Subject: Seabed crawler for our survey ship

Hello,

We inspect cables and sediment in places where a swimming vehicle drifts off the job or stirs up silt. We need a tethered seabed robot on four flipper crawlers, with a four-axis camera arm and a sensor stand that can be taken off. Please plan for two a year, at about 400,000 euros each without our instruments.

It should drive at 0.3 km/h or more. It must also stand up on its crawlers until its whole body is 350 mm clear of the ground. Each crawler must swing right round, as many turns as the pilot likes.

The arm should reach at least 1,100 mm from its shoulder and carry our 5 kg tools, in air too, on an ISO 9409-1-50-4-M6 face. On some dives it works above the deck, on others on the seabed ahead. We can re-rig it on board between dives.

All our subsea gear is of the 30 MPa class, and the robot must be too. It lives in seawater and sand. The ship gives 200 V three-phase, 40 A at most. Our tether is 20 mm thick, with four 6 mm² cores and optical fibre; in the first season it is 120 m long.

The stand carries a scanning sonar (102 mm across, 340 long), its interface bottle (70 x 96 x 345) and an acoustic camera (240 long, 172 wide, 206 high, 7.9 kg). We aim the camera up or down by 25 degrees before a dive. These instruments have their own cables to the ship.

Stowed, with crawlers flat, it may take 2,500 x 1,850 mm of deck and stand 1,850 high. It may weigh 1,250 kg in air, instruments included. Our crane lifts it by four webbing slings 40 mm wide, with the instruments fitted. We must be able to take the main electronics out on board without removing the instruments.

Regards,
Survey operations

---

**What the seabed and the ship ask for**

I budget 1,045 kg with instruments, so each corner carries 1,045 x 9.81 / 4 = 2.56 kN. The hard cases are rising on the crawler tips, a skid turn in that stance, and 30 MPa outside. With two robots a year, I cut plates, saw sections and turn bar, and avoid casting tools.

**1. Oil inside the joints, air only where electronics need it**

A dry actuator with a 100 mm shaft seal would take 30 MPa x 7,854 mm² = 236 kN of thrust. So all twelve actuators run full of oil. Spring compensators hold them 0.05 MPa above the sea: four on the deck for the running gear and one for the arm.

The drives stay dry in two 6061 housings. The main tube is 280 outside and 226 at its seal seats. Its hoop stress there is 2 x 30 x 140² / (140² - 113²) = 172 MPa, against a yield of 240. Titanium would be lighter, but the price aim rules it out.

**2. Both motors of a corner stay on the body**

Motors inside the crawlers would need power and oil through an endless joint. Instead, the track actuator sits on the flipper axis and its shaft runs through the hollow flipper shaft. The flipper actuator sits 313 mm above and drives the hollow shaft by duplex chain, 11:21. No cable twists.

The robot's weight goes through phenolic pivot bushes, not into the actuators. All eight running-gear actuators share one case, motor, brake and output bearing, which serves the price.

- **Flipper:** rising on the tips takes up to 2.56 kN x 0.36 m = 920 N m, and about 1,000 with the arm's weight in front, against 1,400 rated. The 800 N m reducer gives 800 x 21/11 = 1,527 N m at the shaft.
- **Chain:** 1,400 / 0.1065 m = 13.1 kN, and 22.5 kN at the 2,400 N m peak. The working limit is 24 kN.
- **Track:** two tracks at 750 N m pull 2 x 750 / 0.146 = 10.3 kN, the robot's whole weight. The motor gives 2.4 x 460 = 1,104 N m before losses, and the reducer is rated at 800.

**3. A chain track with bolted shoes**

Moulded belts would need a large mould for eight belts a year. I buy twin-strand conveyor chain and press one small rubber shoe, 64 to a robot. Nine sprocket teeth at 100 pitch and sixteen links put the idler 350 mm from the axis. A stepped guide between the strands takes side load.

Each crawler hangs on its inner plate. In a skid turn on the tips, that plate sees about 0.6 x 2.56 x 0.533 + 2.56 x 0.103 = 1.1 kN m. It is therefore 25 mm thick, which gives about 65 MPa across the hub section. The outer plate is 12.

**4. A steel frame and aluminium corners**

An aluminium frame of the same sections would save just under 80 kg, but the mass limit has room, and sawn S355 sections are cheaper to buy and weld. Every tube is vented, so it floods and can be galvanised inside. Brackets, crawler plates and arm are 6061. Sprockets, shafts and chain wheels are 316, since no anode reaches the turning parts.

Half-round saddles 44 wide under the upper end bars take the slings, in corner windows clear of the stand.

**5. An arm that folds beside itself and tilts by hand**

The links are 550, 500 and 175 long. The forearm is offset by 135, so its 90 mm tube passes the 125 mm upper tube with at least 39 mm between them when folded.

I lump each 11 kg link at its far joint and put the tool at its face:

| Axis | Needed | Reducer | Motor x ratio |
|---|---|---|---|
| Shoulder | 233 N m | 310 | 768 |
| Slew, base tilted 90° | 117 N m | 310 | 768 |
| Elbow | 90 N m | 130 | 192 |
| Wrist | under 20 N m | 130 | 192 |

The wrist repeats the elbow's actuator to save a type. Crossed roller bearings carry the outputs, and a bush supports each drum's far end.

A powered tilt would need about 400 N m, more than either arm actuator is rated for. Since the crew can re-rig, the base is bolted in one of five positions from 0 to 90°. Nobody can safely hold that moment with the two locking bolts out, so a hand hoist on the ship's crane must raise the base's tail while a second one, led aft to the frame, keeps it from falling forward past its balance point. The arm isn't released until the places where they take hold, on base and frame, are settled and shown to bear their pull. For that I have to work out each hoist's pull over the whole tilt, and ways for both lines past the pod, its shelf, the hoses and the sensor stand.

In each base side, the lowest front M6 hole lies 15 mm above the pivot hole's middle. Almost level with it, the two would end only about 1 mm apart, and the drill's point could break through.

**6. Two housings and one arm link**

Twelve drives in one housing would need 15 ports, for actuators, tether, camera and vent valve, and its two caps hold 12. So eight drives sit under the deck and four in a pod behind the arm, joined by one cable. Each actuator gets one cable and one oil hose. Lines to elbow, wrist and camera enter the tubes through grommets and loop across each joint.

The main housing rests on a keel held by four M12 bolts. Its tray comes out with the front cap, and a rack plug on it meets a floating socket with the back cap's leads.

**Making**

- Frame and keel: sawn sections and laser-cut plate, welded, galvanised and painted; threads are cut after welding.
- Bracket, arm and crawler plates: cut by laser, with bores and dowel holes milled in one set-up. The crawler's inner plate and the turntable are milled throughout.
- Cases, caps, hubs and shafts: turned, with mating seats in one chucking where possible; seal tracks are ground and hard chromed.
- Chain cases, bracket covers, guard troughs and trays: cut by laser and bent.
- Laser-cut edges: broken by 0.5 mm before bending, welding or coating, by a note on each drawing. Left sharp, they would cut hands and hoses, and paint would hold badly on them.
- Idlers: turned acetal. Slide rails: milled HDPE. Shoes: rubber pressed on stainless cores.
- Bought: motors, reducers, bearings, brakes, resolvers, seals, chains, drives, connectors, compensators, anodes and instruments.

**Assembly and service**

1. Build the motor end of each actuator. Press dowels and bearings on the bench, never against a fitted reducer; warm the nose so that it slips over the output bearing. Close, fill and pressure-test.
2. Weld and coat frame and keel.
3. Build each corner on its inner bracket plate and bolt it to the frame as one unit.
4. Slide in the track shafts; build each crawler on its hollow shaft, tension the chain and bolt on the shoes.
5. Load and vacuum-test the housing, then raise the keel.
6. Fit deck, arm, stand, tether and lines; zero the axes.

For service, raise the robot on its crawler tips, or by its slings if the drives are dead, and block it up, unplug the housing from below, lower the keel and draw it out lengthwise. The instruments stay on.

**Check against the brief**

- Stowed size: met; 2,227 x 1,654 over the anodes, and about 1,635 high over the hose loops, of 2,500 x 1,850 and 1,850.
- Mass: met on paper. The budget is 1,045 kg; my sum of the pieces is nearer 1,100, of 1,250 allowed. To be weighed.
- Speed: met; 39°/s x 900 mm a turn = 0.35 km/h, against 0.3.
- Body clearance on the tips: met; 350 + 183 - 129 = 404 mm under the chain cases, against 350.
- Endless crawler swing: met; no line crosses the joint, and facing tips pass 1,160 - 2 x 533 = 94 mm apart.
- Arm reach: met; 1,232 mm with the arm straight, against 1,100.
- 5 kg in air: met on the torques above; the tool plate has the ISO 9409-1-50-4-M6 face.
- Work above the deck: reach met; with the base upright the tool face rises 332 + 1,225 = 1,557 mm over it.
- Seabed work: missed until the base can be tilted safely; the hoists' holds for that are still to be settled. The reach itself is enough: with the base at 90° the shoulder is about 767 mm up on flat tracks, and the tool face can reach the ground up to about 770 mm ahead of the crawlers.
- 30 MPa: to be tested; on paper only the main tube's plain wall is shown to hold. The caps with their port holes, the tubes' tapped ends and the pod have to be worked out first.
- Seawater and sand: not shown; the anodes' life has to be worked out, and the wear of bushes, seals and chains tested in sand.
- Supply: open. The rated 8 kW draws 23 A of the 40 at unity power factor; 120 m of tether then drops 14 V. The drives' real power factor has to come from their supplier. The controller must share out the drives' current limits, so that their short peaks together stay under 40 A; it has no such function yet. Beyond about 150 m it needs a transformer at the lower end, which is not included.
- Instruments: met; the acoustic camera tilts 30° each way, against 25°, and the stand comes off with four M10 bolts.
- Slings: met with the hook at least 1.5 m above the deck, so that they pass over the acoustic camera and the hoses.
- Access to electronics: met with the robot raised; keel and housing, 346 mm high, pass under the guards at 533 - 120 = 413 mm.
- Price: not costed; quotes have to show whether it keeps to 400,000 euros. The shared actuators, steel frame, aluminium housings, bought chain and hand tilt serve it.

Weak spots I still have to close:

- With 500 kg of extra gear in air, rising takes about 1,500 N m a flipper. That is over the rating, so a short move only. The buyer must say whether such gear is planned; if so, the rating has to rise.
- On flat tracks, the chain cases clear the ground by only 63 mm; I have to ask the buyer whether his seabed needs more.
- The elbow must open 90° before shoulder and wrist are free; the controller has to hold them until then.
- The flipper chain's working load needs its supplier's confirmation. So do the reducers' short peaks: 1,500 N m on the track's and 1,257 on the flipper's, against 800 rated.
- Some of the larger reducer rings may need fitting by hand, because pilot and dowels both locate them. The holes' tolerance has to be set to suit the dowels' 0.1 mm play.
- The control board's circuit and layout still need a review.
- The model still lacks the hoists' holds on base and frame, and any change that the control board's review brings.

design.py (build123d, millimetres) builds the pieces and their assembly, and ends with product, the parts list, where each made piece names the folder of its shop programs. Its other words: bodies: what moves as one, the first standing still; joins: how the copies of a body hold; joints: a tree, each at 0 in the pose drawn; stops: copies that meet at the end of a range; couples: gears, screws, belts and cables; cables: drawn only; order: each copy with the way it comes from, and how far; show: about six seconds of the product at work; yearly: how many are made in a year; spec: the ratings, loads, sizes and flows of such a product; drives: what moves each axis; tools: tool points with their payload. Part 1 of 5:

FILE: design.py
"""Tethered seabed robot with four flipper crawlers, a four-axis camera arm and a sensor stand.

x points forward, y to the robot's left, z up."""

from collections import defaultdict
from math import asin, atan2, ceil, copysign, cos, degrees, radians, sin, tan
from types import SimpleNamespace as Sizes

from build123d import *


UP, DOWN, FORE, AFT, LEFT, RIGHT = (0, 0, 1), (0, 0, -1), (1, 0, 0), (-1, 0, 0), (0, 1, 0), (0, -1, 0)
BOTH = (1, -1)
ON_TOP, BELOW = (Align.CENTER, Align.CENTER, Align.MIN), (Align.CENTER, Align.CENTER, Align.MAX)


def polar(radius, angle):
    return radius * cos(radians(angle)), radius * sin(radians(angle))


def ring(circle, count, start=0):
    """Places on a bolt circle."""
    return [polar(circle / 2, start + 360 * k / count) for k in range(count)]


def grid(xs, ys):
    return [(x, y) for x in xs for y in ys]


def pair(size, middle=0):
    return middle + size, middle - size


def level(spots, z):
    return [(x, y, z) for x, y in spots]


def pitch_radius(pitch, teeth):
    return pitch / 2 / sin(radians(180 / teeth))


# ---------------------------------------------------------------- Threads, fasteners and fits
# Screws are A4-80. Those without a lock nut go in with threadlocker; faces that clamp or earth are masked from the coat.
PITCH = {3: 0.5, 4: 0.7, 5: 0.8, 6: 1, 8: 1.25, 10: 1.5, 12: 1.75, 16: 2, 20: 2.5}
CLEAR = {3: 3.4, 4: 4.5, 5: 5.5, 6: 6.6, 8: 9, 10: 11, 12: 13.5}
COUNTERBORE = {5: 10, 6: 11, 8: 15, 10: 18}
CAP_HEAD = {3: (5.5, 2.5), 4: (7, 3), 5: (8.5, 4), 6: (10, 5), 8: (13, 6), 10: (16, 8), 12: (18, 10)}  # ISO 4762: head, key
BUTTON_HEAD = {4: (7.6, 2.2, 2.5), 5: (9.5, 2.75, 3), 6: (10.5, 3.3, 4), 8: (14, 4.4, 5), 10: (17.5, 5.5, 6)}  # ISO 7380: head, height, key
HEX_HEAD = {8: (13, 5.3), 10: (16, 6.4), 12: (18, 7.5)}  # ISO 4017: flats, height
LOCK_NUT = {6: (10, 5.2, 7), 8: (13, 6.8, 9.2), 10: (16, 8.4, 11.4), 12: (18, 10.8, 14.4)}  # ISO 7040: flats, hexagon, height
WASHER_T, PIVOT_WASHER = 2.5, (13.5, 44, 4)  # ISO 7089 M12; ISO 7094 M12: bore, outside, thickness
SLOT_WASHER = {8: (8.4, 16, 1.6), 10: (10.5, 20, 2)}  # ISO 7089: bore, outside, thickness; under the heads that clamp on a slot
BONDED_SEAL = {6: (6.7, 10, 1), 8: (8.7, 14, 1), 10: (10.7, 16, 1.5)}  # bore, outside, thickness
DOWEL_L, DOWEL_PLAY = {6: 12, 8: 16, 10: 24}, 0.1  # ISO 2338 m6: length, and play in the piece that comes off; both patterns are milled from their pilots
SLIP = 0.05  # play of pilots and glued seats, off the shaft
RUN, PIVOT_RUN = 0.3, 0.4  # play of water-lubricated bushes, off the shaft, with room for them to swell
PRESS, BOND = 0.08, 0.1  # interference of the small bushes, and the epoxy gap of the large; a shoulder traps each flange
TIGHT, RING_PLAY = 0.01, 0.03  # interference of rolling bearings, k5 and N7, and play of a bonded ring
SEAL_GRIP = 0.2  # a shaft seal's rubber rim is that much over its seat
END_PLAY, SHAFT_PLAY = 0.4, 0.8  # end play between turned faces, and where a plate's thickness counts too
CORD, GLAND_W, GLAND_DEPTH = 3, 4, 2.5  # O-rings and their grooves
KEY_W, KEY_H, KEY_SUNK, TRACK_KEY_L, PINION_KEY_L = 14, 9, 5.5, 125, 70  # DIN 6885 A
KEYWAY_TO = 26.3  # from the axis to the floor of a hub's keyway
SHAFT_D, SEAT_D, JOURNAL_D, SHAFT_FILLET = 50, 45, 40, 2.5  # steps of the track and pinion shafts
PORT = Sizes(name="Connector", mate="Plug", d=16, pitch=1.5, stem=14, hex=22, hex_h=8, barrel=18, barrel_h=26, plug=24, plug_from=10, plug_to=55)  # M16 x 1.5, for 24 V instruments
MOTOR_PORT = Sizes(**{**vars(PORT), "name": "Motor connector", "mate": "Motor plug", "d": 20, "hex": 27, "barrel": 24, "plug": 30})  # M20 x 1.5
POWER_PORT = Sizes(**{**vars(PORT), "name": "Power connector", "mate": "Power plug", "d": 24, "hex": 32, "barrel": 30, "plug": 38})  # M24 x 1.5, for tether and arm link
OIL = Sizes(d=10, pitch=1, stem=8, hex=13, hex_h=6, barb=6, tip=20, angle=-45)  # M10 x 1 oil port
ANODE = Sizes(l=125, w=33, h=12, holes=(-40, 0, 40), grip=5, screw=6)

# ---------------------------------------------------------------- Track
TRACK_PITCH, TRACK_TEETH, TRACK_LINKS = 100, 9, 16
TRACK_R = pitch_radius(TRACK_PITCH, TRACK_TEETH)
TRACK_W, TRACK_Y = 240, 699
IDLER_U = (TRACK_LINKS - TRACK_TEETH) * TRACK_PITCH / 2  # from the flipper axis to the idler
STRAND_Z, ROLLER_D, ROLLER_W, LINK_H, LINK_T, PIN_D, PIN_L = 55, 42, 24, 30, 4, 10, 52  # ISO 1977 M56 conveyor chain, two strands, with the longest pins of the standard
SLAT_L, SLAT_W, SLAT_T, SLAT_NUT = 196, 56, 6, (14, 12)
SHOE_SEAT = LINK_H / 2 + SLAT_T  # heights of a shoe count from the chain's pitch line
CORE_T, SHOE_W, SHOE_CROWN, SHOE_TOP, SHOE_SKIRT, SHOE_WAIST, SKIRT_T = 5, 94, 35, 46, -12, 16, 20
LUG_FOOT, LUG_TOP = (72, 206), (34, 136)
SHOE_BOLTS, SHOE_WELL = grid([0], pair(87)), 16

# ---------------------------------------------------------------- Main sizes and pose
AXLE_X = 580
AXLE_Z = TRACK_R * cos(radians(180 / TRACK_TEETH)) + SHOE_TOP
FRAME_L, FRAME_W, FRAME_H = 1456, 840, 260
DECK_RISE = 445
DECK = AXLE_Z + DECK_RISE
SHOULDER_RISE, UPPER_ARM, FOREARM, CRANK, HAND = 332, 550, 500, 135, 175
ELBOW_POSE, WRIST_POSE = 175, 5  # the elbow works from 0 to 120, and folds on to stow
SLEW_SWING, SHOULDER_REACH, WRIST_REACH = 30, 80, 60
UNFOLD = 90  # the elbow opens so far before shoulder and wrist are free

# ---------------------------------------------------------------- Crawler: u from the flipper axis to the tip, v across, z outward from the track's middle
SIDE_Z, SIDE_T, SIDE_R, SIDE_KNEE, SIDE_TIP, SIDE_TIP_V = 104, 12, 122, 360, 432, 56
INNER_T = 25
INSIDE_Z = {1: SIDE_Z, -1: SIDE_Z + SIDE_T - INNER_T}  # from the track's middle to the outer and to the inner plate
RECESS = Sizes(start=295, half=70, r=12, depth=INNER_T - SIDE_T)  # the idler's bolts lie in it, below the face that sweeps past the bracket
BAR_U, BAR_V, BAR_W, BAR_T = IDLER_U / 2, 90, 92, 20
BAR_BOLTS = pair(35)
GUIDE_W = 2 * (STRAND_Z - ROLLER_W / 2 - 2 * LINK_T - 1)  # rails and idler carry a guide that runs between the two strands
GUIDE_STEP, GUIDE_LEAD = round(TRACK_R) - PIN_D / 2 - 3, 3  # it bears on the link plates up to this height, 3 under the pins' ends, and has a lead-in
CREST_W, CREST_UP = 2 * (STRAND_Z - PIN_L / 2 - 2), 6  # its crest passes between the pins' ends and stands past the pitch line, so that a slack chain can't be thrown
RAIL_U, RAIL_L, RAIL_BASE, RAIL_RIB, RAIL_RAMP, RAIL_BOLTS = 178, 118, 12, 22, 5, grid(pair(25), pair(15))
RAIL_H = TRACK_R - ROLLER_D / 2 - 0.2 - BAR_V - BAR_T / 2
RAIL_GUIDE = Sizes(l=94, r=10, step=GUIDE_STEP - BAR_V - BAR_T / 2, h=round(TRACK_R) + CREST_UP - BAR_V - BAR_T / 2)
SLIDE_L, SLIDE_W, SLIDE_T, SLIDE_NOTCH = 100, 130, 20, 10
TAKE_UP, SLACK_OFF = 20, 4  # the idler draws out for 2.5 % of chain wear, and goes in to close the chain
SLIDE_BOLTS = [*grid(pair(37), pair(53)), (-37, 0)]
BRIDGE_L, BRIDGE_T, BRIDGE_BOLTS = 70, 20, pair(25)
NOTCH_R = 6  # the corners of the bridge's notch are round
STUD = Sizes(d=10, l=75, engaged=18)
IDLER_AXLE_D, IDLER_END_D = 35, 25
IDLER_D, IDLER_WAIST, IDLER_BOSS = 250, 236, 60  # its rims match the sprocket's root
IDLER_GUIDE_D = 2 * round(TRACK_R * cos(radians(180 / TRACK_TEETH)) + CREST_UP)
DISC_T, DISC_TIP, DISC_BORE, DISC_CIRCLE, DISC_WINDOWS, DISC_WINDOW_D = 20, 150, 70, 94, ring(180, TRACK_TEETH), 40
DISC_BOLTS, DISC_DOWELS = ring(DISC_CIRCLE, 6, 30), ring(DISC_CIRCLE, 3)  # a dowel under every third gap: whichever way a disc goes on, both rows are in step
SPROCKET_HUB = Sizes(d=120, flange=20, waist=70, end=62, shoulder=STRAND_Z - DISC_T / 2)  # stainless like all that turns with it, since no anode reaches it
CARRIER_D, CARRIER_T, CARRIER_BOSS, CARRIER_BOLTS = 195, 20, 140, ring(170, 8)
SHAFT_BUSH = Sizes(bore=JOURNAL_D, d=52, l=20, flange=62, flange_t=5, fit=PRESS)
SPROCKET_HALF = SIDE_Z - CARRIER_T - SHAFT_BUSH.flange_t - SHAFT_PLAY
PAD_T, PAD_SUNK, PAD_SCREW, PAD_BOLTS = 12, 2, 4, grid([0], pair(10))
PAD_FACE = SIDE_Z + PAD_SUNK - PAD_T  # the track shaft's end runs on it
ANODE_U = 165

# ---------------------------------------------------------------- Corner unit: x toward the robot's middle, y up from the flipper axis, z outward from the frame
BRACKET_OUT, BRACKET_IN, BRACKET_W, BRACKET_TOP, BRACKET_KNEE, BRACKET_TOE = 148, 234, 143, 426, 22, 125
BRACKET_T, BRACKET_END_T, TOE_HALF = 20, 8, 70
CASE = Sizes(t=4, bend=8, drain=5, drains=grid(range(-50, 51, 25), pair(40)), tip_hole=8)  # it closes the bracket below and behind both ends
BRACKET_MID = (BRACKET_IN - BRACKET_OUT) / 2
END_BOLTS = (60, 250, 355)
END_HOLES, END_HOLE_D = grid(pair(29), [391 - 60 * k for k in range(6)]), 34
TIE_BOLTS = grid(range(-123, 206, 82), [205])  # each run of the chain passes between two of their spacers, over the tensioners' whole travel
TOP_BOLTS, ACCESS_D = grid((-120, 155, 200), [390]), 22
DOWELS, DOWEL_D = [(170, 250), (-120, 410)], 10
DOWEL_FIT = DOWEL_D + DOWEL_PLAY
SPACER_D, SPACER_PILOT, SPACER_PILOT_L = 24, 18, 5
COVER_T, COVER_R, COVER_SKIRT, COVER_BOLTS = 2, 2, 60, pair(120)
FLUSH_SLOT = Sizes(x=166, l=84, w=18)  # level with the pinion; a hose rinses chain and case through it
DRIVE_RISE = 313  # from the flipper axis to the pinion
CHAIN_PITCH, CHAIN_ROLLER, CHAIN_INSIDE, CHAIN_PLATE, CHAIN_H, CHAIN_ROWS, CHAIN_Z = 31.75, 19.05, 19.5, 8, 26, 36.45, 72  # ISO 606 20B-2
PINION_TEETH, WHEEL_TEETH, STRAIGHT_LINKS, TOOTH_W, ADDENDUM = 11, 21, 10, 18, 7
ROW_GAP = CHAIN_ROWS - TOOTH_W
ROW_Z = [z - TOOTH_W / 2 for z in pair(CHAIN_ROWS / 2, CHAIN_Z)]  # where the outer and the inner row of teeth begin
TENSIONER = Sizes(y=135, travel=30, slack_off=4, nose=20, crown=120, half=30, back=18, collar=28)  # one on each run; they take up 1 % of stretch
PINION_R, WHEEL_R = pitch_radius(CHAIN_PITCH, PINION_TEETH), pitch_radius(CHAIN_PITCH, WHEEL_TEETH)
PIVOT_BUSH = Sizes(bore=110, d=130, l=14, flange=142, flange_t=5, fit=-BOND)
PINION_HUB_D, PINION_FROM = 72, 40
PINION_TO = BRACKET_W - BRACKET_T - SHAFT_BUSH.flange_t - SHAFT_PLAY
INNER_BUSH = Sizes(bore=SHAFT_D, d=62, l=30, flange=72, flange_t=5, fit=PRESS)
COUPLING = Sizes(flats=41, play=0.5, corners=46, d=72, start=22, grip=38, pilot=42)  # it floats on two hexagons and passes torque only
FLANGE_GAP = 2  # from the coupling's end to the inner bush's flange, which it traps
HOLLOW = Sizes(start=10, body=120, collar=170, room=92, room_to=COUPLING.start + 2 * COUPLING.grip + FLANGE_GAP + INNER_BUSH.flange_t, bore=54, pilot=64, pilot_h=6)
WHEEL_BOLTS, FLIPPER_BOLTS = ring(146, 6), ring(88, 8, 22.5)
WHEEL_DOWELS, FLIPPER_DOWELS, WHEEL_PIN_L = ring(146, 3, 30), ring(88, 4), 50  # they carry the flipper's torque
CRAWLER_Z = TRACK_Y - FRAME_W / 2
FLIPPER_FACE = CRAWLER_Z - SIDE_Z - SIDE_T
BEARING_CAP = Sizes(d=100, t=8, boss=64, bolts=ring(84, 6), screw=5, grip=3)
BRACKET_ANODE_Y = 300
GUARD = Sizes(half=120, flat=60, depth=260, high=180, low=-15, t=3, bend=4, flange_t=8, throat=184, hole=66, side_hole=56, floor_hole=50)
GUARD_BOLTS = [*grid(pair(76), [-76]), *grid(pair(105), [-28])]
GUARD_END_HOLES = [*grid(pair(39), (-68, 66)), *grid((-78, 0, 78), (-1, 133))]
GUARD_SIDE_HOLES = [(-18, -210), (-18, -140), (54, -210)]  # y, z
GUARD_FLOOR_Z = (-50, -110, -170, -225)
GUARD_SLOPE = degrees(atan2(GUARD.high - GUARD.low, GUARD.depth - GUARD.t - GUARD.flange_t))
GUARD_ANODE = (58, -136)  # y, z

# ---------------------------------------------------------------- Actuators: z along the axis, 0 at the mounting face, the connector toward +x
BULKHEAD, PLATE_PILOT, PLATE_T, SPIGOT, CAP_T, CASE_GRIP, REDUCER_GRIP = 10, 3, 7, 10, 10, 4, 10
PILOT_H, HUB_FACE, HUB_RECESS, HUB_PILOT_D, HUB_PILOT_H = 4, 8, 2, 20, 3
STUB_D, STUB_L, SPOT_DEPTH, SPOT_W, FILL_R, FILL_ACCESS = 30, 12, 2.5, 34, 40, 12
SEAL_LIP, SEAL_GAP = 2, 0.5  # the nose's lip holds the seal against the oil, and keeps grit from it
STOP = Sizes(screw=8, l=10, angle=-30, groove=14, depth=7, beyond=3)  # a screw head in a drum's cap runs in a groove of the idle cheek
FLAT_DOWEL = 6
DOWEL_ANGLE, NOSE_DOWEL, PRELOAD_T = 24, 8, 1
RESOLVER = Sizes(d=37, gap=21, rotor=20, bore=8, l=10, sunk=8)  # size 15
BRAKE_FLANGE, FLAT_DEPTH = 3, 1


def motor_sizes(**given):
    """A frameless motor with its shaft, bearings and brake; z = 0 is the back of the reducer."""
    m = Sizes(**given)
    m.plate_face = -BULKHEAD - m.l - 2
    m.plate_seat = m.plate_face - PLATE_PILOT
    m.plate_back = m.plate_seat - PLATE_T
    m.brake_back = m.plate_back - m.brake_l
    m.cap_inside = m.brake_back - 6
    m.resolver_back = m.cap_inside - RESOLVER.sunk
    m.rotor_face = -BULKHEAD - 3
    m.plate_bolts = ring(m.plate_circle, 4, 45)
    return m


def actuator_sizes(**given):
    a = Sizes(**given)
    a.nose_back = -a.nose_t - SPIGOT
    a.bearing_face = a.nose_back + a.bearing[2]
    a.race = (a.bearing[0] + a.bearing[1]) / 2
    a.motor_z = a.nose_back - a.reducer_l
    a.case_back = a.motor_z + a.motor.cap_inside - SPIGOT
    a.back = a.case_back - CAP_T
    a.port_z = a.motor_z + a.motor.plate_back - 11
    a.case_bolts = ring((a.d + a.bore) // 2, 6, 45)
    a.reducer_bolts = ring(a.reducer_circle, 6, 15)
    a.hub_bolts = ring(a.hub_circle, a.hub_count)
    a.cheek_bolts = ring(a.hub_circle, 4, 45)
    a.reducer_dowels = ring(a.reducer_circle, 2, -15)
    a.hub_dowels = ring(a.hub_circle, a.hub_count // 2, DOWEL_ANGLE)
    a.nose_dowels = [] if a.flat else ring((a.d + a.bore) // 2, 2, 15)
    a.cheek_dowels = ring(a.cheek_circle, 4, DOWEL_ANGLE) if a.flat else []
    a.half_gap = (HUB_FACE - HUB_RECESS - a.back + 2) / 2  # to the cheeks on both sides of a drum
    a.middle = HUB_FACE - HUB_RECESS - a.half_gap
    return a


BIG = motor_sizes(name="Large", d=94, gap=56, l=30, rotor=55, rotor_bore=30, ball=(17, 30, 7), ball_ring=21.2, end=14, input_l=16,
                  plate=124, plate_circle=110, screw=(5, 20), brake=72, brake_l=20, brake_bore=30, lead_r=41, lead_hole=8)
SMALL = motor_sizes(name="Small", d=68, gap=40, l=24, rotor=39, rotor_bore=20, ball=(12, 24, 6), ball_ring=15.8, end=10, input_l=12,
                    plate=94, plate_circle=82, screw=(4, 16), brake=48, brake_l=16, brake_bore=22, lead_r=29, lead_hole=6)
DRIVE = actuator_sizes(name="Drive", motor=BIG, d=180, bore=150, nose_t=26, pilot=130, seal=(100, 120, 10), bearing=(90, 130, 16), screw=(6, 16),
                       reducer_l=90, output_l=40, reducer_circle=132, reducer_screw=(8, 25), hub_circle=72, hub_count=6, hub_screw=(10, 60),
                       mount=(10, 15), mount_bolts=ring(160, 6), dowel=10, flat=None)
ROOT = actuator_sizes(name="Root", motor=BIG, d=170, bore=140, nose_t=12, pilot=104, seal=(80, 95, 8), bearing=(70, 100, 13), screw=(6, 16),
                      reducer_l=36, output_l=19, reducer_circle=120, reducer_screw=(6, 20), hub_circle=54, hub_count=4, hub_screw=(8, 35),
                      mount=(8, 10), mount_bolts=ring(124, 6), dowel=8, cheek_screw=10, cheek_circle=66, side=1,
                      flat=76, flat_angle=255, foot=(10, 15), foot_bolts=grid(pair(25), pair(10)), foot_dowels=grid(pair(32), [0]), stop_r=46)
TIP = actuator_sizes(name="Tip", motor=SMALL, d=135, bore=110, nose_t=10, pilot=86, seal=(60, 75, 7), bearing=(50, 80, 13), screw=(5, 12),
                     reducer_l=28, output_l=15, reducer_circle=96, reducer_screw=(5, 20), hub_circle=38, hub_count=4, hub_screw=(6, 30),
                     mount=None, dowel=6, cheek_screw=8, cheek_circle=48, side=-1,
                     flat=60, flat_angle=75, foot=(8, 10), foot_bolts=grid(pair(18), pair(9)), foot_dowels=grid(pair(25), [0]), stop_r=38)
TRACK_RATIO, FLIPPER_RATIO, ROOT_RATIO, TIP_RATIO = 460, 600, 320, 160
ROOT_RATING = {"rated": 310, "peak": 450, "speed": 20, "brake": True}  # the reducers set these limits
TIP_RATING = {"rated": 130, "peak": 260, "speed": 30, "brake": True}

# ---------------------------------------------------------------- Frame
BEAM_T, BOX, END_BAR_H, BOX_WALL, BOX_R = 12, 40, 75, 3, 6
DRAIN_D, DRAIN_IN = 12, 10  # every tube is vented at both ends: the frame is hot-dip galvanised inside and out, and it floods and drains
SLEEVE_D = 22  # a bolt through a tube bears on a welded sleeve
INSIDE_X, INSIDE_Y = FRAME_L / 2 - BOX, FRAME_W / 2 - BEAM_T
TOP_RAIL_Y, DECK_RAIL_Y, BAY_RAIL_Y, KEEL_Y, POST_Y = INSIDE_Y - BOX / 2, 250, 110, 160, 282
CROSS_X, RIB_X, LIFT_X, EYE_Y = 380, 75, 187, 296
SIDE_BAY = TOP_RAIL_Y - DECK_RAIL_Y - BOX
SIDE_BAY_Y = (TOP_RAIL_Y + DECK_RAIL_Y) / 2
BAY_L = INSIDE_X - CROSS_X - BOX / 2
KEEL_Z, HANGER_FOOT_T = AXLE_Z + 75, 20  # the keel unbolts from its hangers, and is lowered with the main housing
KEEL_PLATE = Sizes(l=190, h=90, t=8, gate=(110, 45), anode=67)
SIDE_COVER = Sizes(l=600, t=2, window=(480, 140), bolts=grid(pair(283), pair(108)))
SLING_W = 44  # four webbing slings go round the upper end bars, in the corner windows, clear of stand and arm; each bears 2.6 kN, and twice that at sea
SLING_Y = (POST_Y + END_BAR_H / 2 + TOP_RAIL_Y - BOX / 2) / 2
WINDOW_R, WINDOW_IN = DRIVE.d / 2 + 3, 130  # the flipper actuator passes the side beam here
DECK_W, DECK_T, DECK_BOLTS = 524, 3, (-300, 0, 300)
BAY_BOLTS = (465, 655)
EYE = Sizes(thread=20, shank=30, collar=40, collar_h=14, d=72, bore=40)  # DIN 580 M20; they lift the robot only when the sensor stand is off
COMPENSATOR = Sizes(x=308, body=70, l=190, flange=96, flange_t=12, boss=50, boss_h=25, rod=8, rod_h=160, bolts=ring(84, 4, 45), pad=104, pad_t=8,
                    barbs=grid(pair(15), [0]))
TETHER = Sizes(d=20, body=46, l=200, boot=170, rise=38, slope=8, foot=(230, 40, 16), thread=18)

# ---------------------------------------------------------------- Pressure housings: z along the axis, the tray in the plane y = 0
TRAY_T, TRAY_BEND, TONGUE_W, TONGUE_H, TONGUE_BOLTS = 5, 8, 40, 30, grid(pair(10), [23])
STRIP = Sizes(gap=2, squeeze=0.3, lip=3, cheek=2, short=50, shift=7)  # on the tray's edges
ARCH = Sizes(t=10, w=14, play=1, bolt_in=9, at={1: 7, -1: 19})  # one on each side of the tray, so far from its free end, centres it in the bore
RACK = Sizes(h=34, socket=18, plug=12, nose=9, blade=6, wall=4, end=16, play=0.3, ear=16, notch=2)  # the back cap's leads meet the tray's as it slides home
RACK_GAP = 3  # the plug stops so far short: the tray's length strays by 0.5, and at 30 MPa the caps come 0.7 nearer
GUIDE_PIN = Sizes(d=8, l=18, tip=2, taper=7, play=0.2, funnel=11)  # two on the plug; they catch the socket 4.5 off its place, before the contacts meet
FLOAT = Sizes(y=27, ear=20, t=5, hole=13, bore=5.3, flange=16, flange_t=2)  # the socket hangs in rubber bushes, and gives 1.5 each way
PROBE = Sizes(w=12, l=16, t=4, screw=10, clear=2)  # at the lowest point of each cap
CAP_DOWEL, VALVE_H = 6, 20
SADDLE_T, SADDLE_GAP = 25, 2
GROMMET = Sizes(hole=25, wall=3, liner=1.5, lip=1.5, rise=2.5)  # wall of the flat ones, liner of those in the arm's tubes
SERVO, UNIT_FOOT = Sizes(l=80, w=60, h=30), 5.5
BOARD = Sizes(l=90, w=70, t=1.6, corner=3, hole=3.2, bolts=grid(pair(40), pair(30)), standoff=10, standoff_d=4.2, header=7.7,
              plugs={"supply": (-22, 27), "bus": (22, 27), "switched": (-22, -27), "sensor": (22, -27), "leak": (-36, -14)})
MAIN = Sizes(name="Main", d=280, bore=224, seat=226, l=540, cap_t=40, spigot=20, screw=(8, 55), bolts=ring(253, 6), jacks=ring(253, 3, 30), dowel=polar(253 / 2, 90),
             ports=ring(150, 6, 30), kinds=[MOTOR_PORT, POWER_PORT, MOTOR_PORT, MOTOR_PORT, PORT, MOTOR_PORT], vent=(1, 4), fed=-1, earth=(-30, 55), tray_l=490, rack=160, floats=grid(pair(40), pair(FLOAT.y)),
             servos=[(x, z, side) for z in pair(165) for x in pair(65) for side in BOTH], board=(-45, 55), grommets=grid([0], (-165, 0, 165)),
             saddle_z=200, seat_h=150, saddle_half=180, foot_half=180, ear=30, foot_bolt=KEEL_Y, ear_bolt=160, saddle_screw=10)
POD = Sizes(name="Pod", d=160, bore=128, seat=129, l=360, cap_t=24, spigot=12, screw=(6, 35), bolts=ring(145, 6, 30), jacks=ring(145, 3, 60), dowel=polar(145 / 2, 120),
            ports=ring(90, 6), kinds=[PORT, MOTOR_PORT, PORT, PORT, POWER_PORT, MOTOR_PORT], vent=(-1, 3), fed=1, earth=(0, -40), tray_l=326, rack=64, floats=grid([0], pair(FLOAT.y)),
            servos=[(0, z, side) for z in pair(90) for side in BOTH], board=(0, 0), grommets=[(44, 0)],
            saddle_z=100, seat_h=103, saddle_half=105, foot_half=75, ear=22, foot_bolt=55, ear_bolt=94, saddle_screw=8)
MAIN_UNITS = {  # length, width, height, place on the tray and its side
    "Contactor": (90, 70, 62, (0, -68), 1), "Breaker block": (90, 50, 45, (70, -55), 1), "Attitude sensor": (50, 40, 24, (40, 55), 1),
    "Power supply": (130, 80, 40, (56, 0), -1), "Fibre converter": (100, 70, 26, (-52, -10), -1)}

# ---------------------------------------------------------------- Arm base: x from the slew axis, heights from the deck
SOLE = Sizes(back=-150, front=126, half=150, t=15, window=(25, 130, 110), bolts=(-70, 10, 90))
TILT_PIVOT, TILT_RADIUS, TILT_STEPS, TILT_T, TILT_SCREW = (70, 60), 45, (0, 22.5, 45, 67.5, 90), 12, 10
TILT_TOP, TILT_TAIL = (45, 122), (-35, 28)  # the ends of the bracket's slope
BASE_STOP = Sizes(screw=10, l=14, tilt_r=77)  # screw heads that end the tilt and the slew
BASE = Sizes(half=150, t=12, front=90, step=-110, back=-300, bottom=30, top=173, shelf=148, lid_t=15, foot=(-120, -90),
             windows=[(38, 118), (-50, 108)], window=76, vents=[(-8, 153, 18), (-135, 104, 30), (-176, 120, 24), (-222, 128, 16), (-268, 121, 16)], tail=(70, 108), lug=100, front_bottom=45,
             lid_bolts=(70, -40, -90), shelf_bolts=(-135, -275), front_bolts=(75, 108, 158))
FRONT_WINDOWS = [(0, 104), (-96, 44), (96, 44)]  # middle and width
FRONT_WINDOW_H = 96
ARM_COMPENSATOR = Sizes(at=(-228, 66), body=60, l=200, flange=76, flange_t=6, bolts=ring(80, 4, 45), barbs=[(13, -13), (13, 13), (-13, 13), (-13, -13)])
POD_X = -205
PEDESTAL = Sizes(l=130, half=50, t=12, plate=20, boss=96, bottom=190, bolts=pair(45), hole=26)
PEDESTAL_TOP = SHOULDER_RISE - ROOT.flat

# ---------------------------------------------------------------- Arm links: z along the link, x forward when it stands upright
CHEEK_BUSH = Sizes(bore=STUB_D, d=38, l=10, flange=46, flange_t=1.6, fit=PRESS)
FOOT_T, PLUG_T, PLUG_BOSS, PLUG_BOSS_H, PLUG_SPIGOT = 20, 10, 62, 10, 8
UPPER = Sizes(name="Upper arm", drum=ROOT, length=UPPER_ARM, crank=0, tube=125, wall=5, foot=150, foot_w=140, cheek_t=12, cheek_r=60, screw=10, bolts=(-45, 0, 45),
              dowel=8, dowels=pair(60), holes=3, hole=50, hole_pitch=98, lined=3, cheek_holes=[(0, 92, 40)])
LOWER = Sizes(name="Forearm", drum=TIP, length=FOREARM, crank=-CRANK, tube=90, wall=4, foot=140, foot_w=104, cheek_t=10, cheek_r=56, screw=8, bolts=(-34, 0, 34),
              dowel=6, dowels=pair(45), holes=5, hole=36, hole_pitch=54, lined=2, cheek_holes=[(-66, 50, 52), (-126, 90, 38)])  # a motor plug passes its holes with their grommets in
HAND_W, HAND_HOLE, TOOL_T, HAND_BOLTS = 100, (0, 92, 46), 12, pair(32)
TOOL_PILOT, TOOL_BOLTS, TOOL_DOWEL, TOOL_DOWEL_D = 31.5, ring(50, 4, 45), (25, 0), 6.02  # ISO 9409-1-50-4-M6
CAMERA = Sizes(offset=112, w=70, l=84, at=165, lens=52, strap=(100, 60, 5), foot_w=50, bolts=pair(18), wide_bolts=pair(42), strap_bolts=(145, HAND - TOOL_T / 2))

# ---------------------------------------------------------------- Sensor stand: heights from the deck, then from its table
ANGLE, ANGLE_T, STAND_X, STAND_L, STAND_W, STAND_H, STAND_FOOT_T, TABLE_T = 80, 6, -30, 440, 836, 345, 8, 5
STAND_BOLTS = pair(STAND_L / 2 - ANGLE / 2, STAND_X)
STAND_EYE = Sizes(thread=12, shank=20.5, collar=30, collar_h=10, d=54, bore=30)  # DIN 580 M12; they lift the stand alone
STAND_EYES = grid(pair((STAND_L - ANGLE) / 2), pair((STAND_W - ANGLE) / 2))
CAGE = Sizes(at=(-57, -205), l=310, w=130, h=560, t=5, base_t=8, base_w=180, shelf=200, bolts=grid(pair(100), pair(78)),
             windows=[(-82, 350, 66, 370), (62, 375, 132, 330), (62, 85, 132, 140)])  # middle, width and height
SONAR = Sizes(x=45, d=102, l=340, head=120, bolts=ring(70, 4, 45))
ARRAY = Sizes(x=-85, w=70, t=96, l=345, bolts=grid([0], pair(30)))
PYLON = Sizes(at=(60, 110), half=86, t=8, neck=76, rise=195, d=200, foot=(130, 200, 8), bolts=grid(pair(40), pair(50)))
CRADLE = Sizes(t=6, disc=150, bottom=95, top=350, back=-120, front=110, lock=55, swing=30, bolts=[(95, 335), (95, 295), (95, 165), (-100, 165)])
ACOUSTIC = Sizes(l=240, h=206, at=(0, 205), seam=245)


# ================================================================ Features
def aim(point, out):
    """The place at a point whose z points along out."""
    return Location(Plane(point, z_dir=out))


def section(*corners):
    """Half section of a round piece, from (diameter, z) corners; a third number is the chamfer at that corner."""
    with BuildSketch(Plane.XZ) as half:
        Polygon(*[(corner[0] / 2, corner[1]) for corner in corners], align=None)
        for d, z, *edge in corners:
            if edge:
                chamfer(half.vertices().sort_by_distance((d / 2, z, 0))[0], edge[0])
    return half.sketch


def outline(*corners):
    """A flat shape from (x, y) corners; a third number is the radius at that corner."""
    points = [corner[:2] for corner in corners]
    turning = sum(a[0] * b[1] - a[1] * b[0] for a, b in zip(points, points[1:] + points[:1]))
    with BuildSketch() as flat:
        Polygon(*(points if turning > 0 else points[::-1]), align=None)
        for x, y, *radius in corners:
            if radius:
                fillet(flat.vertices().sort_by_distance((x, y, 0))[0], radius[0])
    return flat.sketch


def circles(spots, d):
    """Cuts round holes in the sketch in hand."""
    with Locations(*spots):
        Circle(d / 2, mode=Mode.SUBTRACT)


def drill(points, out, d, depth):
    """Holes from points on a face that looks along out."""
    with Locations(*[aim(point, out) for point in points]):
        Cylinder(d / 2, depth, align=BELOW, mode=Mode.SUBTRACT)


def tap(points, out, size, engaged):
    """Blind threads for screws that go in so far: the tap runs 1.5 pitches further, the drill two more."""
    thread = ceil(engaged + 1.5 * PITCH[size])
    drill(points, out, size, thread)
    drill(points, out, round(size - PITCH[size] + 0.01, 1), thread + 2 * PITCH[size])


def dowel_holes(points, out, d, play=0):
    """Blind holes for half a dowel's length."""
    if points:
        drill(points, out, d + play, DOWEL_L[d] / 2 + 0.5)


def counterbore(points, out, size, thickness, grip):
    drill(points, out, CLEAR[size], thickness)
    drill(points, out, COUNTERBORE[size], thickness - grip)


def gland(d, z):
    """Corners of an O-ring groove about z on a spigot for a bore d, from its upper flank to its lower."""
    return [(d - SLIP, z + GLAND_W / 2), (d - 2 * GLAND_DEPTH, z + GLAND_W / 2), (d - 2 * GLAND_DEPTH, z - GLAND_W / 2), (d - SLIP, z - GLAND_W / 2)]


def tooth_gaps(teeth, radius, roller, start):
    """The gaps of a sprocket: a seat for each roller, with straight flanks."""
    seat, flank = roller / 2 + 0.2, 180 / teeth + 15
    apex, reach = radius - seat / sin(radians(flank)), radius + ADDENDUM + 1
    half = (reach - apex) * tan(radians(flank))
    gap = outline((apex, 0, seat), (reach, -half), (reach, half))
    with BuildSketch() as gaps:
        with PolarLocations(0, teeth, start):
            add(gap)
    return gaps.sketch


def keyway():
    """Section of a hub's keyway, along +x."""
    return outline((0, -KEY_W / 2), (KEYWAY_TO, -KEY_W / 2), (KEYWAY_TO, KEY_W / 2), (0, KEY_W / 2))


def folded(points, t, radius):
    """Section of a bent sheet whose outer face runs through the points, turning left at each bend."""
    with BuildSketch() as strip:
        with BuildLine():
            FilletPolyline(*points, radius=radius + t)
            offset(amount=t, side=Side.LEFT)
        make_face()
    return strip.sketch


def box_tube(w, h, length, drain_in=DRAIN_IN):
    """A length of rectangular hollow section along z, about its middle. A hole at each end of its -y wall lets the zinc through, and later the sea, so that it can't collapse."""
    with BuildPart() as tube:
        with BuildSketch():
            RectangleRounded(w, h, BOX_R)
            RectangleRounded(w - 2 * BOX_WALL, h - 2 * BOX_WALL, BOX_R - BOX_WALL, mode=Mode.SUBTRACT)
        extrude(amount=length / 2, both=True)
        drill([(0, -h / 2, z) for z in pair(length / 2 - drain_in)], RIGHT, DRAIN_D, BOX_WALL)
    return tube.part


def flanged_bush(b):
    """It goes in from its flange, whose back is z = 0."""
    with BuildPart() as bush:
        revolve(section((b.bore, b.flange_t, 0.5), (b.flange, b.flange_t, 0.5), (b.flange, 0), (b.d + b.fit, 0), (b.d + b.fit, -b.l, 0.8), (b.bore, -b.l, 0.5)), Axis.Z)
    return bush.part


def sleeve(bore, d, length):
    """A plain ring standing on z = 0."""
    with BuildPart() as plain:
        revolve(section((bore, 0), (d, 0), (d, length), (bore, length)), Axis.Z)
    return plain.part


# ================================================================ Standard parts
def make_cap_screw(d, length):
    head, key = CAP_HEAD[d]
    with BuildPart() as screw:
        revolve(section((0, d), (head, d, d / 10), (head, 0), (d, 0), (d, -length), (0, -length)), Axis.Z)
        with BuildSketch(Plane.XY.offset(d)):
            RegularPolygon(key / 2, 6, major_radius=False)
        extrude(amount=-d / 2, mode=Mode.SUBTRACT)
    return screw.part


def make_button_screw(d, length):
    head, height, key = BUTTON_HEAD[d]
    with BuildPart() as screw:
        revolve(section((0, height), (1.3 * key, height), (0.85 * head, height / 2), (head, height / 6), (head, 0), (d, 0), (d, -length), (0, -length)), Axis.Z)
        with BuildSketch(Plane.XY.offset(height)):
            RegularPolygon(key / 2, 6, major_radius=False)
        extrude(amount=-height / 2, mode=Mode.SUBTRACT)
    return screw.part


def make_hex_bolt(d, length):
    flats, height = HEX_HEAD[d]
    with BuildPart() as bolt:
        with BuildSketch():
            RegularPolygon(flats / 2, 6, major_radius=False)
        extrude(amount=height)
        Cylinder(d / 2, length, align=BELOW)
    return bolt.part


def make_lock_nut(d):
    flats, hexagon, height = LOCK_NUT[d]
    with BuildPart() as nut:
        with BuildSketch():
            RegularPolygon(flats / 2, 6, major_radius=False)
        extrude(amount=hexagon)
        Cylinder(0.45 * flats, height, align=ON_TOP)
        Hole(d / 2)
    return nut.part


def make_washer():
    """ISO 7089 M12."""
    return sleeve(13, 24, WASHER_T)


def make_pivot_washer():
    return sleeve(*PIVOT_WASHER)


def make_slot_washer(d):
    return sleeve(*SLOT_WASHER[d])


def make_dowel(d, length):
    with BuildPart() as dowel:
        revolve(section((0, 0), (d, 0, d / 10), (d, length, d / 10), (0, length)), Axis.Z)
    return dowel.part


def make_tension_stud():
    with BuildPart() as stud:
        Cylinder(STUD.d / 2, STUD.l, align=BELOW)
    return stud.part


def make_bonded_seal(d):
    return sleeve(*BONDED_SEAL[d])


def parallel_key(length):
    """It lies along z and stands on x = 0."""
    with BuildPart() as key:
        with BuildSketch(Plane.YZ):
            SlotOverall(length, KEY_W, rotation=90)
        extrude(amount=KEY_H)
    return key.part


def make_track_key():
    return parallel_key(TRACK_KEY_L)


def make_pinion_key():
    return parallel_key(PINION_KEY_L)


def flat_grommet(hole, t):
    """For a hole in a plate, about the plate's middle."""
    rim = hole + 2 * GROMMET.lip
    half = [(hole - 2 * GROMMET.wall, t / 2 + GROMMET.rise, 0.8), (rim, t / 2 + GROMMET.rise, 0.8), (rim, t / 2), (hole, t / 2)]
    with BuildPart() as grommet:
        revolve(section(*half, *[(d, -z, *edge) for d, z, *edge in half[::-1]]), Axis.Z)
    return grommet.part


def make_tray_grommet():
    return flat_grommet(GROMMET.hole, TRAY_T)


def make_float_bush():
    """Rubber; one goes into each side of an ear, and the back of its flange is z = 0."""
    f, bore = FLOAT, FLOAT.hole - 2 * GROMMET.wall
    with BuildPart() as bush:
        revolve(section((bore, GROMMET.rise), (f.flange, GROMMET.rise, 0.5), (f.flange, 0), (f.hole, 0), (f.hole, -f.t / 2, 0.5), (bore, -f.t / 2)), Axis.Z)
    return bush.part


FLOAT_H = FLOAT.t + 2 * GROMMET.rise + FLOAT.flange_t


def make_float_sleeve():
    """The screw clamps the sleeve, and leaves the rubber round it free to give."""
    f, d = FLOAT, FLOAT.hole - 2 * GROMMET.wall
    with BuildPart() as ferrule:
        revolve(section((f.bore, 0), (d, 0, 0.3), (d, FLOAT_H - f.flange_t), (f.flange, FLOAT_H - f.flange_t), (f.flange, FLOAT_H), (f.bore, FLOAT_H)), Axis.Z)
    return ferrule.part


def make_o_ring(seat):
    with BuildPart() as o_ring:
        Torus(seat / 2 - GLAND_DEPTH + CORD / 2, CORD / 2)
    return o_ring.part


def make_connector(p):
    with BuildPart() as connector:
        with BuildSketch():
            RegularPolygon(p.hex / 2, 6, major_radius=False)
        extrude(amount=p.hex_h)
        Cylinder(p.barrel / 2, p.barrel_h, align=ON_TOP)
        Cylinder(p.d / 2, p.stem, align=BELOW)
    return connector.part


def make_plug(p):
    """A keyed plug with its locking sleeve, in the connector's coordinates."""
    with BuildPart() as plug:
        revolve(section((p.barrel, p.plug_from), (p.plug, p.plug_from, 1), (p.plug, 32, 1), (p.plug - 5, 32), (p.d - 3, p.plug_to), (0, p.plug_to),
                        (0, p.barrel_h), (p.barrel, p.barrel_h)), Axis.Z)
    return plug.part


def make_vent_valve():
    """Its cap is turned to bleed the housing, and comes off for the vacuum test."""
    with BuildPart() as valve:
        with BuildSketch():
            RegularPolygon(PORT.hex / 2, 6, major_radius=False)
        extrude(amount=PORT.hex_h)
        Cylinder(PORT.plug / 2 - 2, VALVE_H, align=ON_TOP)
        chamfer(valve.edges().sort_by(Axis.Z)[-1], 2)
        Cylinder(PORT.d / 2, PORT.stem, align=BELOW)
    return valve.part


def make_oil_nipple():
    with BuildPart() as nipple:
        with BuildSketch():
            RegularPolygon(OIL.hex / 2, 6, major_radius=False)
        extrude(amount=OIL.hex_h)
        Cylinder(OIL.barb / 2, OIL.tip, align=ON_TOP)
        Cylinder(OIL.d / 2, OIL.stem, align=BELOW)
        Hole(2)
    return nipple.part


def make_fill_plug():
    with BuildPart() as plug:
        Cylinder(OIL.d / 2, OIL.stem, align=BELOW)
        with BuildSketch():
            RegularPolygon(2.5, 6, major_radius=False)
        extrude(amount=-4, mode=Mode.SUBTRACT)
    return plug.part


def make_anode():
    with BuildPart() as anode:
        with BuildSketch():
            RectangleRounded(ANODE.l, ANODE.w, 3)
        extrude(amount=ANODE.h, taper=5)
        counterbore(level(grid(ANODE.holes, [0]), ANODE.h), UP, ANODE.screw, ANODE.h, ANODE.grip)
    return anode.part


# ================================================================ Actuators
def flat_place(a):
    """The middle of the flat by which a drum is held: z out of the flat, y along the axis."""
    return Rot(0, 0, a.flat_angle) * Location(Plane((a.flat, 0, a.middle), x_dir=LEFT, z_dir=FORE))


def oil_place(a):
    return Rot(0, 0, OIL.angle) * aim((a.d / 2, 0, a.port_z), FORE)


def actuator_case(a):
    """Reducer in front of the bulkhead; stator, brake and resolver behind it. It runs full of oil."""
    m, front = a.motor, -a.nose_t
    seat, back = a.motor_z - BULKHEAD, a.motor_z + m.plate_seat
    with BuildPart() as case:
        revolve(section((a.bore, front, 1), (a.d, front, 0.8), (a.d, a.case_back, 0.8), (a.bore, a.case_back, 1), (a.bore, back), (m.d, back, 0.8), (m.d, seat),
                        (m.ball[1] - TIGHT, seat, 0.5), (m.ball[1] - TIGHT, seat + m.ball[2]), (m.ball[1] - 4, seat + m.ball[2]), (m.ball[1] - 4, a.motor_z), (a.bore, a.motor_z)), Axis.Z)
        tap(level(a.case_bolts, front), UP, a.screw[0], a.screw[1] - CASE_GRIP)
        tap(level(a.case_bolts, a.case_back), DOWN, a.screw[0], a.screw[1] - CASE_GRIP)
        tap(level(a.reducer_bolts, a.motor_z), UP, a.reducer_screw[0], a.reducer_screw[1] - REDUCER_GRIP)
        dowel_holes(level(a.reducer_dowels, a.motor_z), UP, a.dowel)
        dowel_holes(level(a.nose_dowels, front), UP, NOSE_DOWEL)
        tap(level(m.plate_bolts, back), DOWN, m.screw[0], m.screw[1] - PLATE_T - BRAKE_FLANGE)
        with Locations(Plane((a.d / 2 - SPOT_DEPTH, 0, a.port_z), x_dir=UP, z_dir=FORE)):  # seat of the connector
            Box(SPOT_W, a.d, SPOT_DEPTH, align=ON_TOP, mode=Mode.SUBTRACT)
        drill([(a.d / 2, 0, a.port_z)], FORE, MOTOR_PORT.d, (a.d - a.bore) / 2 + 2)
        with Locations(oil_place(a)):
            Cylinder(OIL.d / 2, (a.d - a.bore) / 2 + 2, align=BELOW, mode=Mode.SUBTRACT)
        if a.flat:
            with Locations(flat_place(a)):
                Box(a.d, 2 * a.d, a.d / 2 - a.flat, align=ON_TOP, mode=Mode.SUBTRACT)
            out = *polar(1, a.flat_angle), 0
            tap([(flat_place(a) * Pos(x, y)).position for x, y in a.foot_bolts], out, *a.foot)
            dowel_holes([(flat_place(a) * Pos(x, y)).position for x, y in a.foot_dowels], out, FLAT_DOWEL)
    return case.part


def actuator_nose(a):
    """Takes the output seal, then the crossed roller bearing, both from behind."""
    lip, seal_face = a.seal[0] + 2 * SEAL_GAP, PILOT_H - SEAL_LIP
    with BuildPart() as nose:
        revolve(section((lip, PILOT_H, 0.5), (a.pilot - SLIP, PILOT_H, 0.8), (a.pilot - SLIP, 0), (a.d, 0, 0.8), (a.d, -a.nose_t, 0.5), (a.bore - SLIP, -a.nose_t),
                        *gland(a.bore, -a.nose_t - SPIGOT / 2), (a.bore - SLIP, a.nose_back, 0.8), (a.bearing[1] - TIGHT, a.nose_back, 0.8), (a.bearing[1] - TIGHT, a.bearing_face),
                        (a.seal[1], a.bearing_face, 0.5), (a.seal[1], seal_face), (lip, seal_face)), Axis.Z)
        counterbore(level(a.case_bolts, 0), UP, a.screw[0], a.nose_t, CASE_GRIP)
        dowel_holes(level(a.nose_dowels, -a.nose_t), DOWN, NOSE_DOWEL, DOWEL_PLAY)
        if a.mount:
            tap(level(a.mount_bolts, 0), UP, *a.mount)
    return nose.part

def actuator_cap(a):
    """Closes the back and holds the resolver; on the arm its stub carries the idle cheek, and it takes the stop screw."""
    inside = a.case_back + SPIGOT
    stub = [(STUB_D - RUN, a.back), (STUB_D - RUN, a.back - STUB_L, 1), (0, a.back - STUB_L)] if a.flat else [(0, a.back)]
    with BuildPart() as cap:
        revolve(section((0, inside - RESOLVER.sunk - 1), (RESOLVER.d - 5, inside - RESOLVER.sunk - 1), (RESOLVER.d - 5, inside - RESOLVER.sunk), (RESOLVER.d, inside - RESOLVER.sunk),
                        (RESOLVER.d, inside, 0.5), (a.bore - SLIP, inside, 0.8), *gland(a.bore, inside - SPIGOT / 2), (a.bore - SLIP, a.case_back),
                        (a.d, a.case_back, 0.5), (a.d, a.back, 0.8), *stub), Axis.Z)
        counterbore(level(a.case_bolts, a.back), DOWN, a.screw[0], CAP_T, CASE_GRIP)
        drill([(-FILL_R, 0, a.back)], DOWN, OIL.d, CAP_T + SPIGOT)
        if a.flat:
            tap([(*polar(a.stop_r, STOP.angle), a.back)], DOWN, STOP.screw, STOP.l)
    return cap.part


def hub_corners(a):
    """Seal track (ground and hard chromed), bearing seat and the pilot for the reducer, which all outputs share."""
    return [(a.seal[0], HUB_FACE, 1), (a.seal[0], a.bearing_face, 0.5), (a.bearing[0] + TIGHT, a.bearing_face), (a.bearing[0] + TIGHT, a.nose_back, 0.8),
            (HUB_PILOT_D - SLIP, a.nose_back), (HUB_PILOT_D - SLIP, a.nose_back - HUB_PILOT_H, 0.5), (0, a.nose_back - HUB_PILOT_H)]


def hub_grip(a):
    """What the hub screws pass through. A bonded seal under each head keeps the oil in; on the arm both are sunk."""
    d = a.hub_screw[0]
    return HUB_FACE - a.nose_back - (d + BONDED_SEAL[d][2] + 0.5 if a.flat else 0)


def arm_hub(a):
    with BuildPart() as hub:
        revolve(section((0, HUB_FACE), *hub_corners(a)), Axis.Z)
        counterbore(level(a.hub_bolts, HUB_FACE), UP, a.hub_screw[0], HUB_FACE - a.nose_back, hub_grip(a))
        tap(level(a.cheek_bolts, HUB_FACE), UP, a.cheek_screw, a.cheek_screw + 5)
        dowel_holes(level(a.cheek_dowels, HUB_FACE), UP, a.dowel)
        dowel_holes(level(a.hub_dowels, a.nose_back), DOWN, a.dowel, DOWEL_PLAY)
    return hub.part


def output_hub(*stub):
    """A running-gear output: the hub, and a stub with these corners, filleted at its root."""
    with BuildPart() as hub:
        revolve(section(*stub, (SHAFT_D, HUB_FACE), *hub_corners(DRIVE)), Axis.Z)
        fillet(hub.edges().filter_by(GeomType.CIRCLE).filter_by_position(Axis.Z, HUB_FACE - 0.1, HUB_FACE + 0.1).sort_by(SortBy.RADIUS)[0], SHAFT_FILLET)
        drill(level(DRIVE.hub_bolts, HUB_FACE), UP, CLEAR[DRIVE.hub_screw[0]], hub_grip(DRIVE))
        dowel_holes(level(DRIVE.hub_dowels, DRIVE.nose_back), DOWN, DRIVE.dowel, DOWEL_PLAY)
    return hub.part


def keyed_end(seat_from, seat_to, end):
    """Corners of a journal for the outer bush, and of the keyed seat behind it."""
    return [(0, end), (JOURNAL_D - RUN, end, 1), (JOURNAL_D - RUN, seat_to), (SEAT_D - SLIP, seat_to, 1), (SEAT_D - SLIP, seat_from)]


def keyseat(seat, length, angle=0):
    """The floor of a keyseat in the middle of a seat."""
    with BuildSketch(Plane.YZ.rotated((0, 0, angle)).offset(SEAT_D / 2 - KEY_SUNK)) as floor:
        with Locations((0, sum(seat) / 2)):
            SlotOverall(length, KEY_W, rotation=90)
    return floor.sketch


def hexagon_waste(z):
    """What is milled off a shaft to leave the coupling's hexagon."""
    with BuildSketch(Plane.XY.offset(z)) as waste:
        Circle(SHAFT_D)
        RegularPolygon((COUPLING.flats - COUPLING.play) / 2, 6, major_radius=False, rotation=90, mode=Mode.SUBTRACT)
    return waste.sketch


TRACK_SEAT = CRAWLER_Z - SPROCKET_HALF, CRAWLER_Z + SPROCKET_HALF - END_PLAY
PINION_SEAT, PINION_KEYS = (PINION_FROM, PINION_TO - END_PLAY), (0, 180)
TRACK_HUB_END = COUPLING.start + COUPLING.grip


def make_track_hub():
    c = COUPLING
    with BuildPart() as hub:
        add(output_hub((0, TRACK_HUB_END), (c.corners, TRACK_HUB_END, 3), (c.corners, c.start), (SHAFT_D, c.start)))
        extrude(hexagon_waste(c.start), amount=c.grip, mode=Mode.SUBTRACT)
    return hub.part


def make_track_shaft():
    """Both its bushes ride on the flipper, so the robot's weight goes through the hollow shaft and not into the actuator."""
    c, start = COUPLING, TRACK_HUB_END + END_PLAY
    with BuildPart() as shaft:
        revolve(section(*keyed_end(*TRACK_SEAT, CRAWLER_Z + PAD_FACE - SHAFT_PLAY), (SHAFT_D - RUN, TRACK_SEAT[0], 0.5), (SHAFT_D - RUN, start + c.grip, 0.8),
                        (c.corners, start + c.grip), (c.corners, start, 3), (0, start)), Axis.Z)
        extrude(hexagon_waste(start), amount=c.grip, mode=Mode.SUBTRACT)
        extrude(keyseat(TRACK_SEAT, TRACK_KEY_L), amount=KEY_H, mode=Mode.SUBTRACT)
    return shaft.part


def make_coupling():
    """Greased. Its play lets the track shaft lie 0.5 mm off the hub's axis."""
    c, length = COUPLING, 2 * COUPLING.grip - END_PLAY
    with BuildPart() as muff:
        revolve(section((c.pilot, 0, 1), (c.d, 0, 1), (c.d, length, 1), (c.pilot, length, 1)), Axis.Z)
        with BuildSketch():
            RegularPolygon(c.flats / 2, 6, major_radius=False)
        extrude(amount=length, mode=Mode.SUBTRACT)
    return muff.part


def make_pinion_shaft():
    with BuildPart() as shaft:
        add(output_hub(*keyed_end(*PINION_SEAT, BRACKET_W - 2), (SHAFT_D, PINION_FROM, 0.5)))
        for angle in PINION_KEYS:
            extrude(keyseat(PINION_SEAT, PINION_KEY_L, angle), amount=KEY_H, mode=Mode.SUBTRACT)
    return shaft.part


def rotor_flats(m):
    """From and to, of the flats that drive the reducer and the brake disc."""
    return (1, m.input_l), (m.brake_back + 2, m.plate_back - 2)


def rotor_shaft(m):
    (input_from, input_to), (brake_from, brake_to) = rotor_flats(m)
    journal, shoulder, magnets, end = m.ball[0] + TIGHT, m.ball[0] + 3, m.rotor_bore - SLIP, m.end - SLIP
    resolver = m.resolver_back + RESOLVER.l
    with BuildPart() as shaft:
        revolve(section((0, input_to), (end, input_to, 0.5), (end, input_from), (journal, input_from, 0.5), (journal, -BULKHEAD), (shoulder, -BULKHEAD), (shoulder, -BULKHEAD - 1),
                        (m.rotor_bore + 4, -BULKHEAD - 1), (m.rotor_bore + 4, m.rotor_face), (magnets, m.rotor_face), (magnets, m.plate_face + 1, 0.5), (shoulder, m.plate_face + 1),
                        (shoulder, m.plate_face), (journal, m.plate_face), (journal, brake_to, 0.5), (end, brake_to), (end, resolver, 0.3), (RESOLVER.bore - SLIP, resolver),
                        (RESOLVER.bore - SLIP, m.resolver_back, 0.5), (0, m.resolver_back)), Axis.Z)
        for start, stop in ((input_from, input_to), (resolver, brake_to)):
            with Locations((m.end / 2 - FLAT_DEPTH, 0, start)):
                Box(m.end, m.end, stop - start, align=(Align.MIN, Align.CENTER, Align.MIN), mode=Mode.SUBTRACT)
    return shaft.part


def motor_plate(m):
    """Holds the brake and the rear rotor bearing, whose ring a wave spring sets while the retaining compound cures."""
    floor, seat = m.plate_face - m.ball[2] - PRELOAD_T, m.ball[1] + RING_PLAY
    with BuildPart() as plate:
        revolve(section((seat, m.plate_face, 0.5), (m.d - SLIP, m.plate_face, 0.5), (m.d - SLIP, m.plate_seat), (m.plate, m.plate_seat, 0.5), (m.plate, m.plate_back, 0.5),
                        (m.ball[1] - 4, m.plate_back), (m.ball[1] - 4, floor), (seat, floor)), Axis.Z)
        drill(level(m.plate_bolts, m.plate_back), DOWN, CLEAR[m.screw[0]], PLATE_T)
        drill([(m.lead_r, 0, m.plate_back)], DOWN, m.lead_hole, PLATE_T + PLATE_PILOT)
    return plate.part


def make_drive_case():
    return actuator_case(DRIVE)


def make_root_case():
    return actuator_case(ROOT)


def make_tip_case():
    return actuator_case(TIP)


def make_drive_nose():
    return actuator_nose(DRIVE)


def make_root_nose():
    return actuator_nose(ROOT)


def make_tip_nose():
    return actuator_nose(TIP)


def make_drive_cap():
    return actuator_cap(DRIVE)


def make_root_cap():
    return actuator_cap(ROOT)


def make_tip_cap():
    return actuator_cap(TIP)


def make_root_hub():
    return arm_hub(ROOT)


def make_tip_hub():
    return arm_hub(TIP)


def make_large_rotor_shaft():
    return rotor_shaft(BIG)


def make_small_rotor_shaft():
    return rotor_shaft(SMALL)


def make_large_motor_plate():
    return motor_plate(BIG)


def make_small_motor_plate():
    return motor_plate(SMALL)


# ---------------------------------------------------------------- Bought parts of the actuators
def d_bore(m):
    """A bore for the rotor shaft's ends: its flat carries the torque, and retaining compound takes up the play."""
    with BuildSketch() as bore:
        Circle(m.end / 2)
        with Locations((m.end / 2 - FLAT_DEPTH, 0)):
            Rectangle(m.end, m.end, align=(Align.MIN, Align.CENTER), mode=Mode.SUBTRACT)
    return bore.sketch


def make_stator(m):
    return sleeve(m.gap, m.d - SLIP, m.l)


def make_rotor(m):
    return sleeve(m.rotor_bore, m.rotor, m.l - 6)


def make_ball_inner(m):
    return sleeve(m.ball[0], m.ball_ring, m.ball[2])


def make_ball_outer(m):
    return sleeve(m.ball_ring + 0.1, *m.ball[1:])


def make_preload_spring(m):
    return sleeve(m.ball[1] - 5, m.ball[1] - 0.4, PRELOAD_T)


def make_brake(m):
    face, middle = m.plate_back, (m.plate_back + m.brake_back) / 2
    with BuildPart() as brake:
        revolve(section((m.brake_bore, face), (m.plate, face), (m.plate, face - BRAKE_FLANGE), (m.brake, face - BRAKE_FLANGE), (m.brake, m.brake_back, 1), (m.brake_bore, m.brake_back),
                        (m.brake_bore, middle - 2), (m.brake - 8, middle - 2), (m.brake - 8, middle + 2), (m.brake_bore, middle + 2)), Axis.Z)
        drill(level(m.plate_bolts, face), UP, CLEAR[m.screw[0]], BRAKE_FLANGE)
        drill([(m.lead_r, 0, face)], UP, m.lead_hole, BRAKE_FLANGE)
    return brake.part


def make_brake_disc(m):
    back, face = rotor_flats(m)[1]
    middle, hub = (back + face) / 2, m.brake_bore - 2
    with BuildPart() as disc:
        revolve(section((0, face), (hub, face), (hub, middle + 1.8), (m.brake - 10, middle + 1.8), (m.brake - 10, middle - 1.8), (hub, middle - 1.8), (hub, back), (0, back)), Axis.Z)
        extrude(d_bore(m), amount=m.brake_back, mode=Mode.SUBTRACT)
    return disc.part


def make_resolver_stator():
    return sleeve(RESOLVER.gap, RESOLVER.d - SLIP, RESOLVER.l)


def make_resolver_rotor():
    return sleeve(RESOLVER.bore, RESOLVER.rotor, RESOLVER.l)


def make_reducer_ring(a):
    with BuildPart() as gear:
        revolve(section((a.race + 2, a.nose_back), (a.bore - SLIP, a.nose_back, 0.5), (a.bore - SLIP, a.motor_z, 1), (a.race + 2, a.motor_z)), Axis.Z)
        counterbore(level(a.reducer_bolts, a.nose_back), UP, a.reducer_screw[0], a.reducer_l, REDUCER_GRIP)
        dowel_holes(level(a.reducer_dowels, a.motor_z), DOWN, a.dowel, DOWEL_PLAY)
    return gear.part


def make_reducer_output(a):
    with BuildPart() as output:
        revolve(section((HUB_PILOT_D, a.nose_back), (a.race - 3, a.nose_back), (a.race - 3, a.nose_back - 1), (a.race + 1.8, a.nose_back - 1),
                        (a.race + 1.8, a.nose_back - a.output_l), (HUB_PILOT_D, a.nose_back - a.output_l)), Axis.Z)
        drill(level(a.hub_bolts, a.nose_back), UP, a.hub_screw[0], a.output_l)
        dowel_holes(level(a.hub_dowels, a.nose_back), UP, a.dowel)
    return output.part


def make_reducer_input(a):
    with BuildPart() as generator:
        with BuildSketch(Plane.XY.offset(a.motor_z + 1)):
            Circle(a.race / 2 + 0.9)
            add(d_bore(a.motor), mode=Mode.SUBTRACT)
        extrude(amount=a.reducer_l - a.output_l - 1.1)
    return generator.part


def roller_ring(a, d, race):
    """One ring of the crossed roller bearing, from its seat d to the roller path."""
    middle, lean = a.bearing[2] / 2, 1 if d > race else -1
    with BuildPart() as one:
        revolve(section((d, 0, 0.6), (race + 2 * lean, 0), (race, 1), (race, middle - 2), (race + 4, middle), (race, middle + 2), (race, a.bearing[2] - 1),
                        (race + 2 * lean, a.bearing[2]), (d, a.bearing[2], 0.6)), Axis.Z)
    return one.part


def make_roller_inner(a):
    return roller_ring(a, a.bearing[0], a.race - 0.05)


def make_roller_outer(a):
    return roller_ring(a, a.bearing[1], a.race + 0.05)


def make_seal(a):
    """A double-lip shaft seal."""
    shaft, d, w = a.seal
    with BuildPart() as seal:
        revolve(section((d + SEAL_GRIP, 0, 0.5), (d + SEAL_GRIP, w), (shaft + 2, w), (shaft - 0.4, w - 1.5), (shaft + 2, w / 2), (shaft - 0.4, 1.5), (shaft + 4, 0)), Axis.Z)
    return seal.part
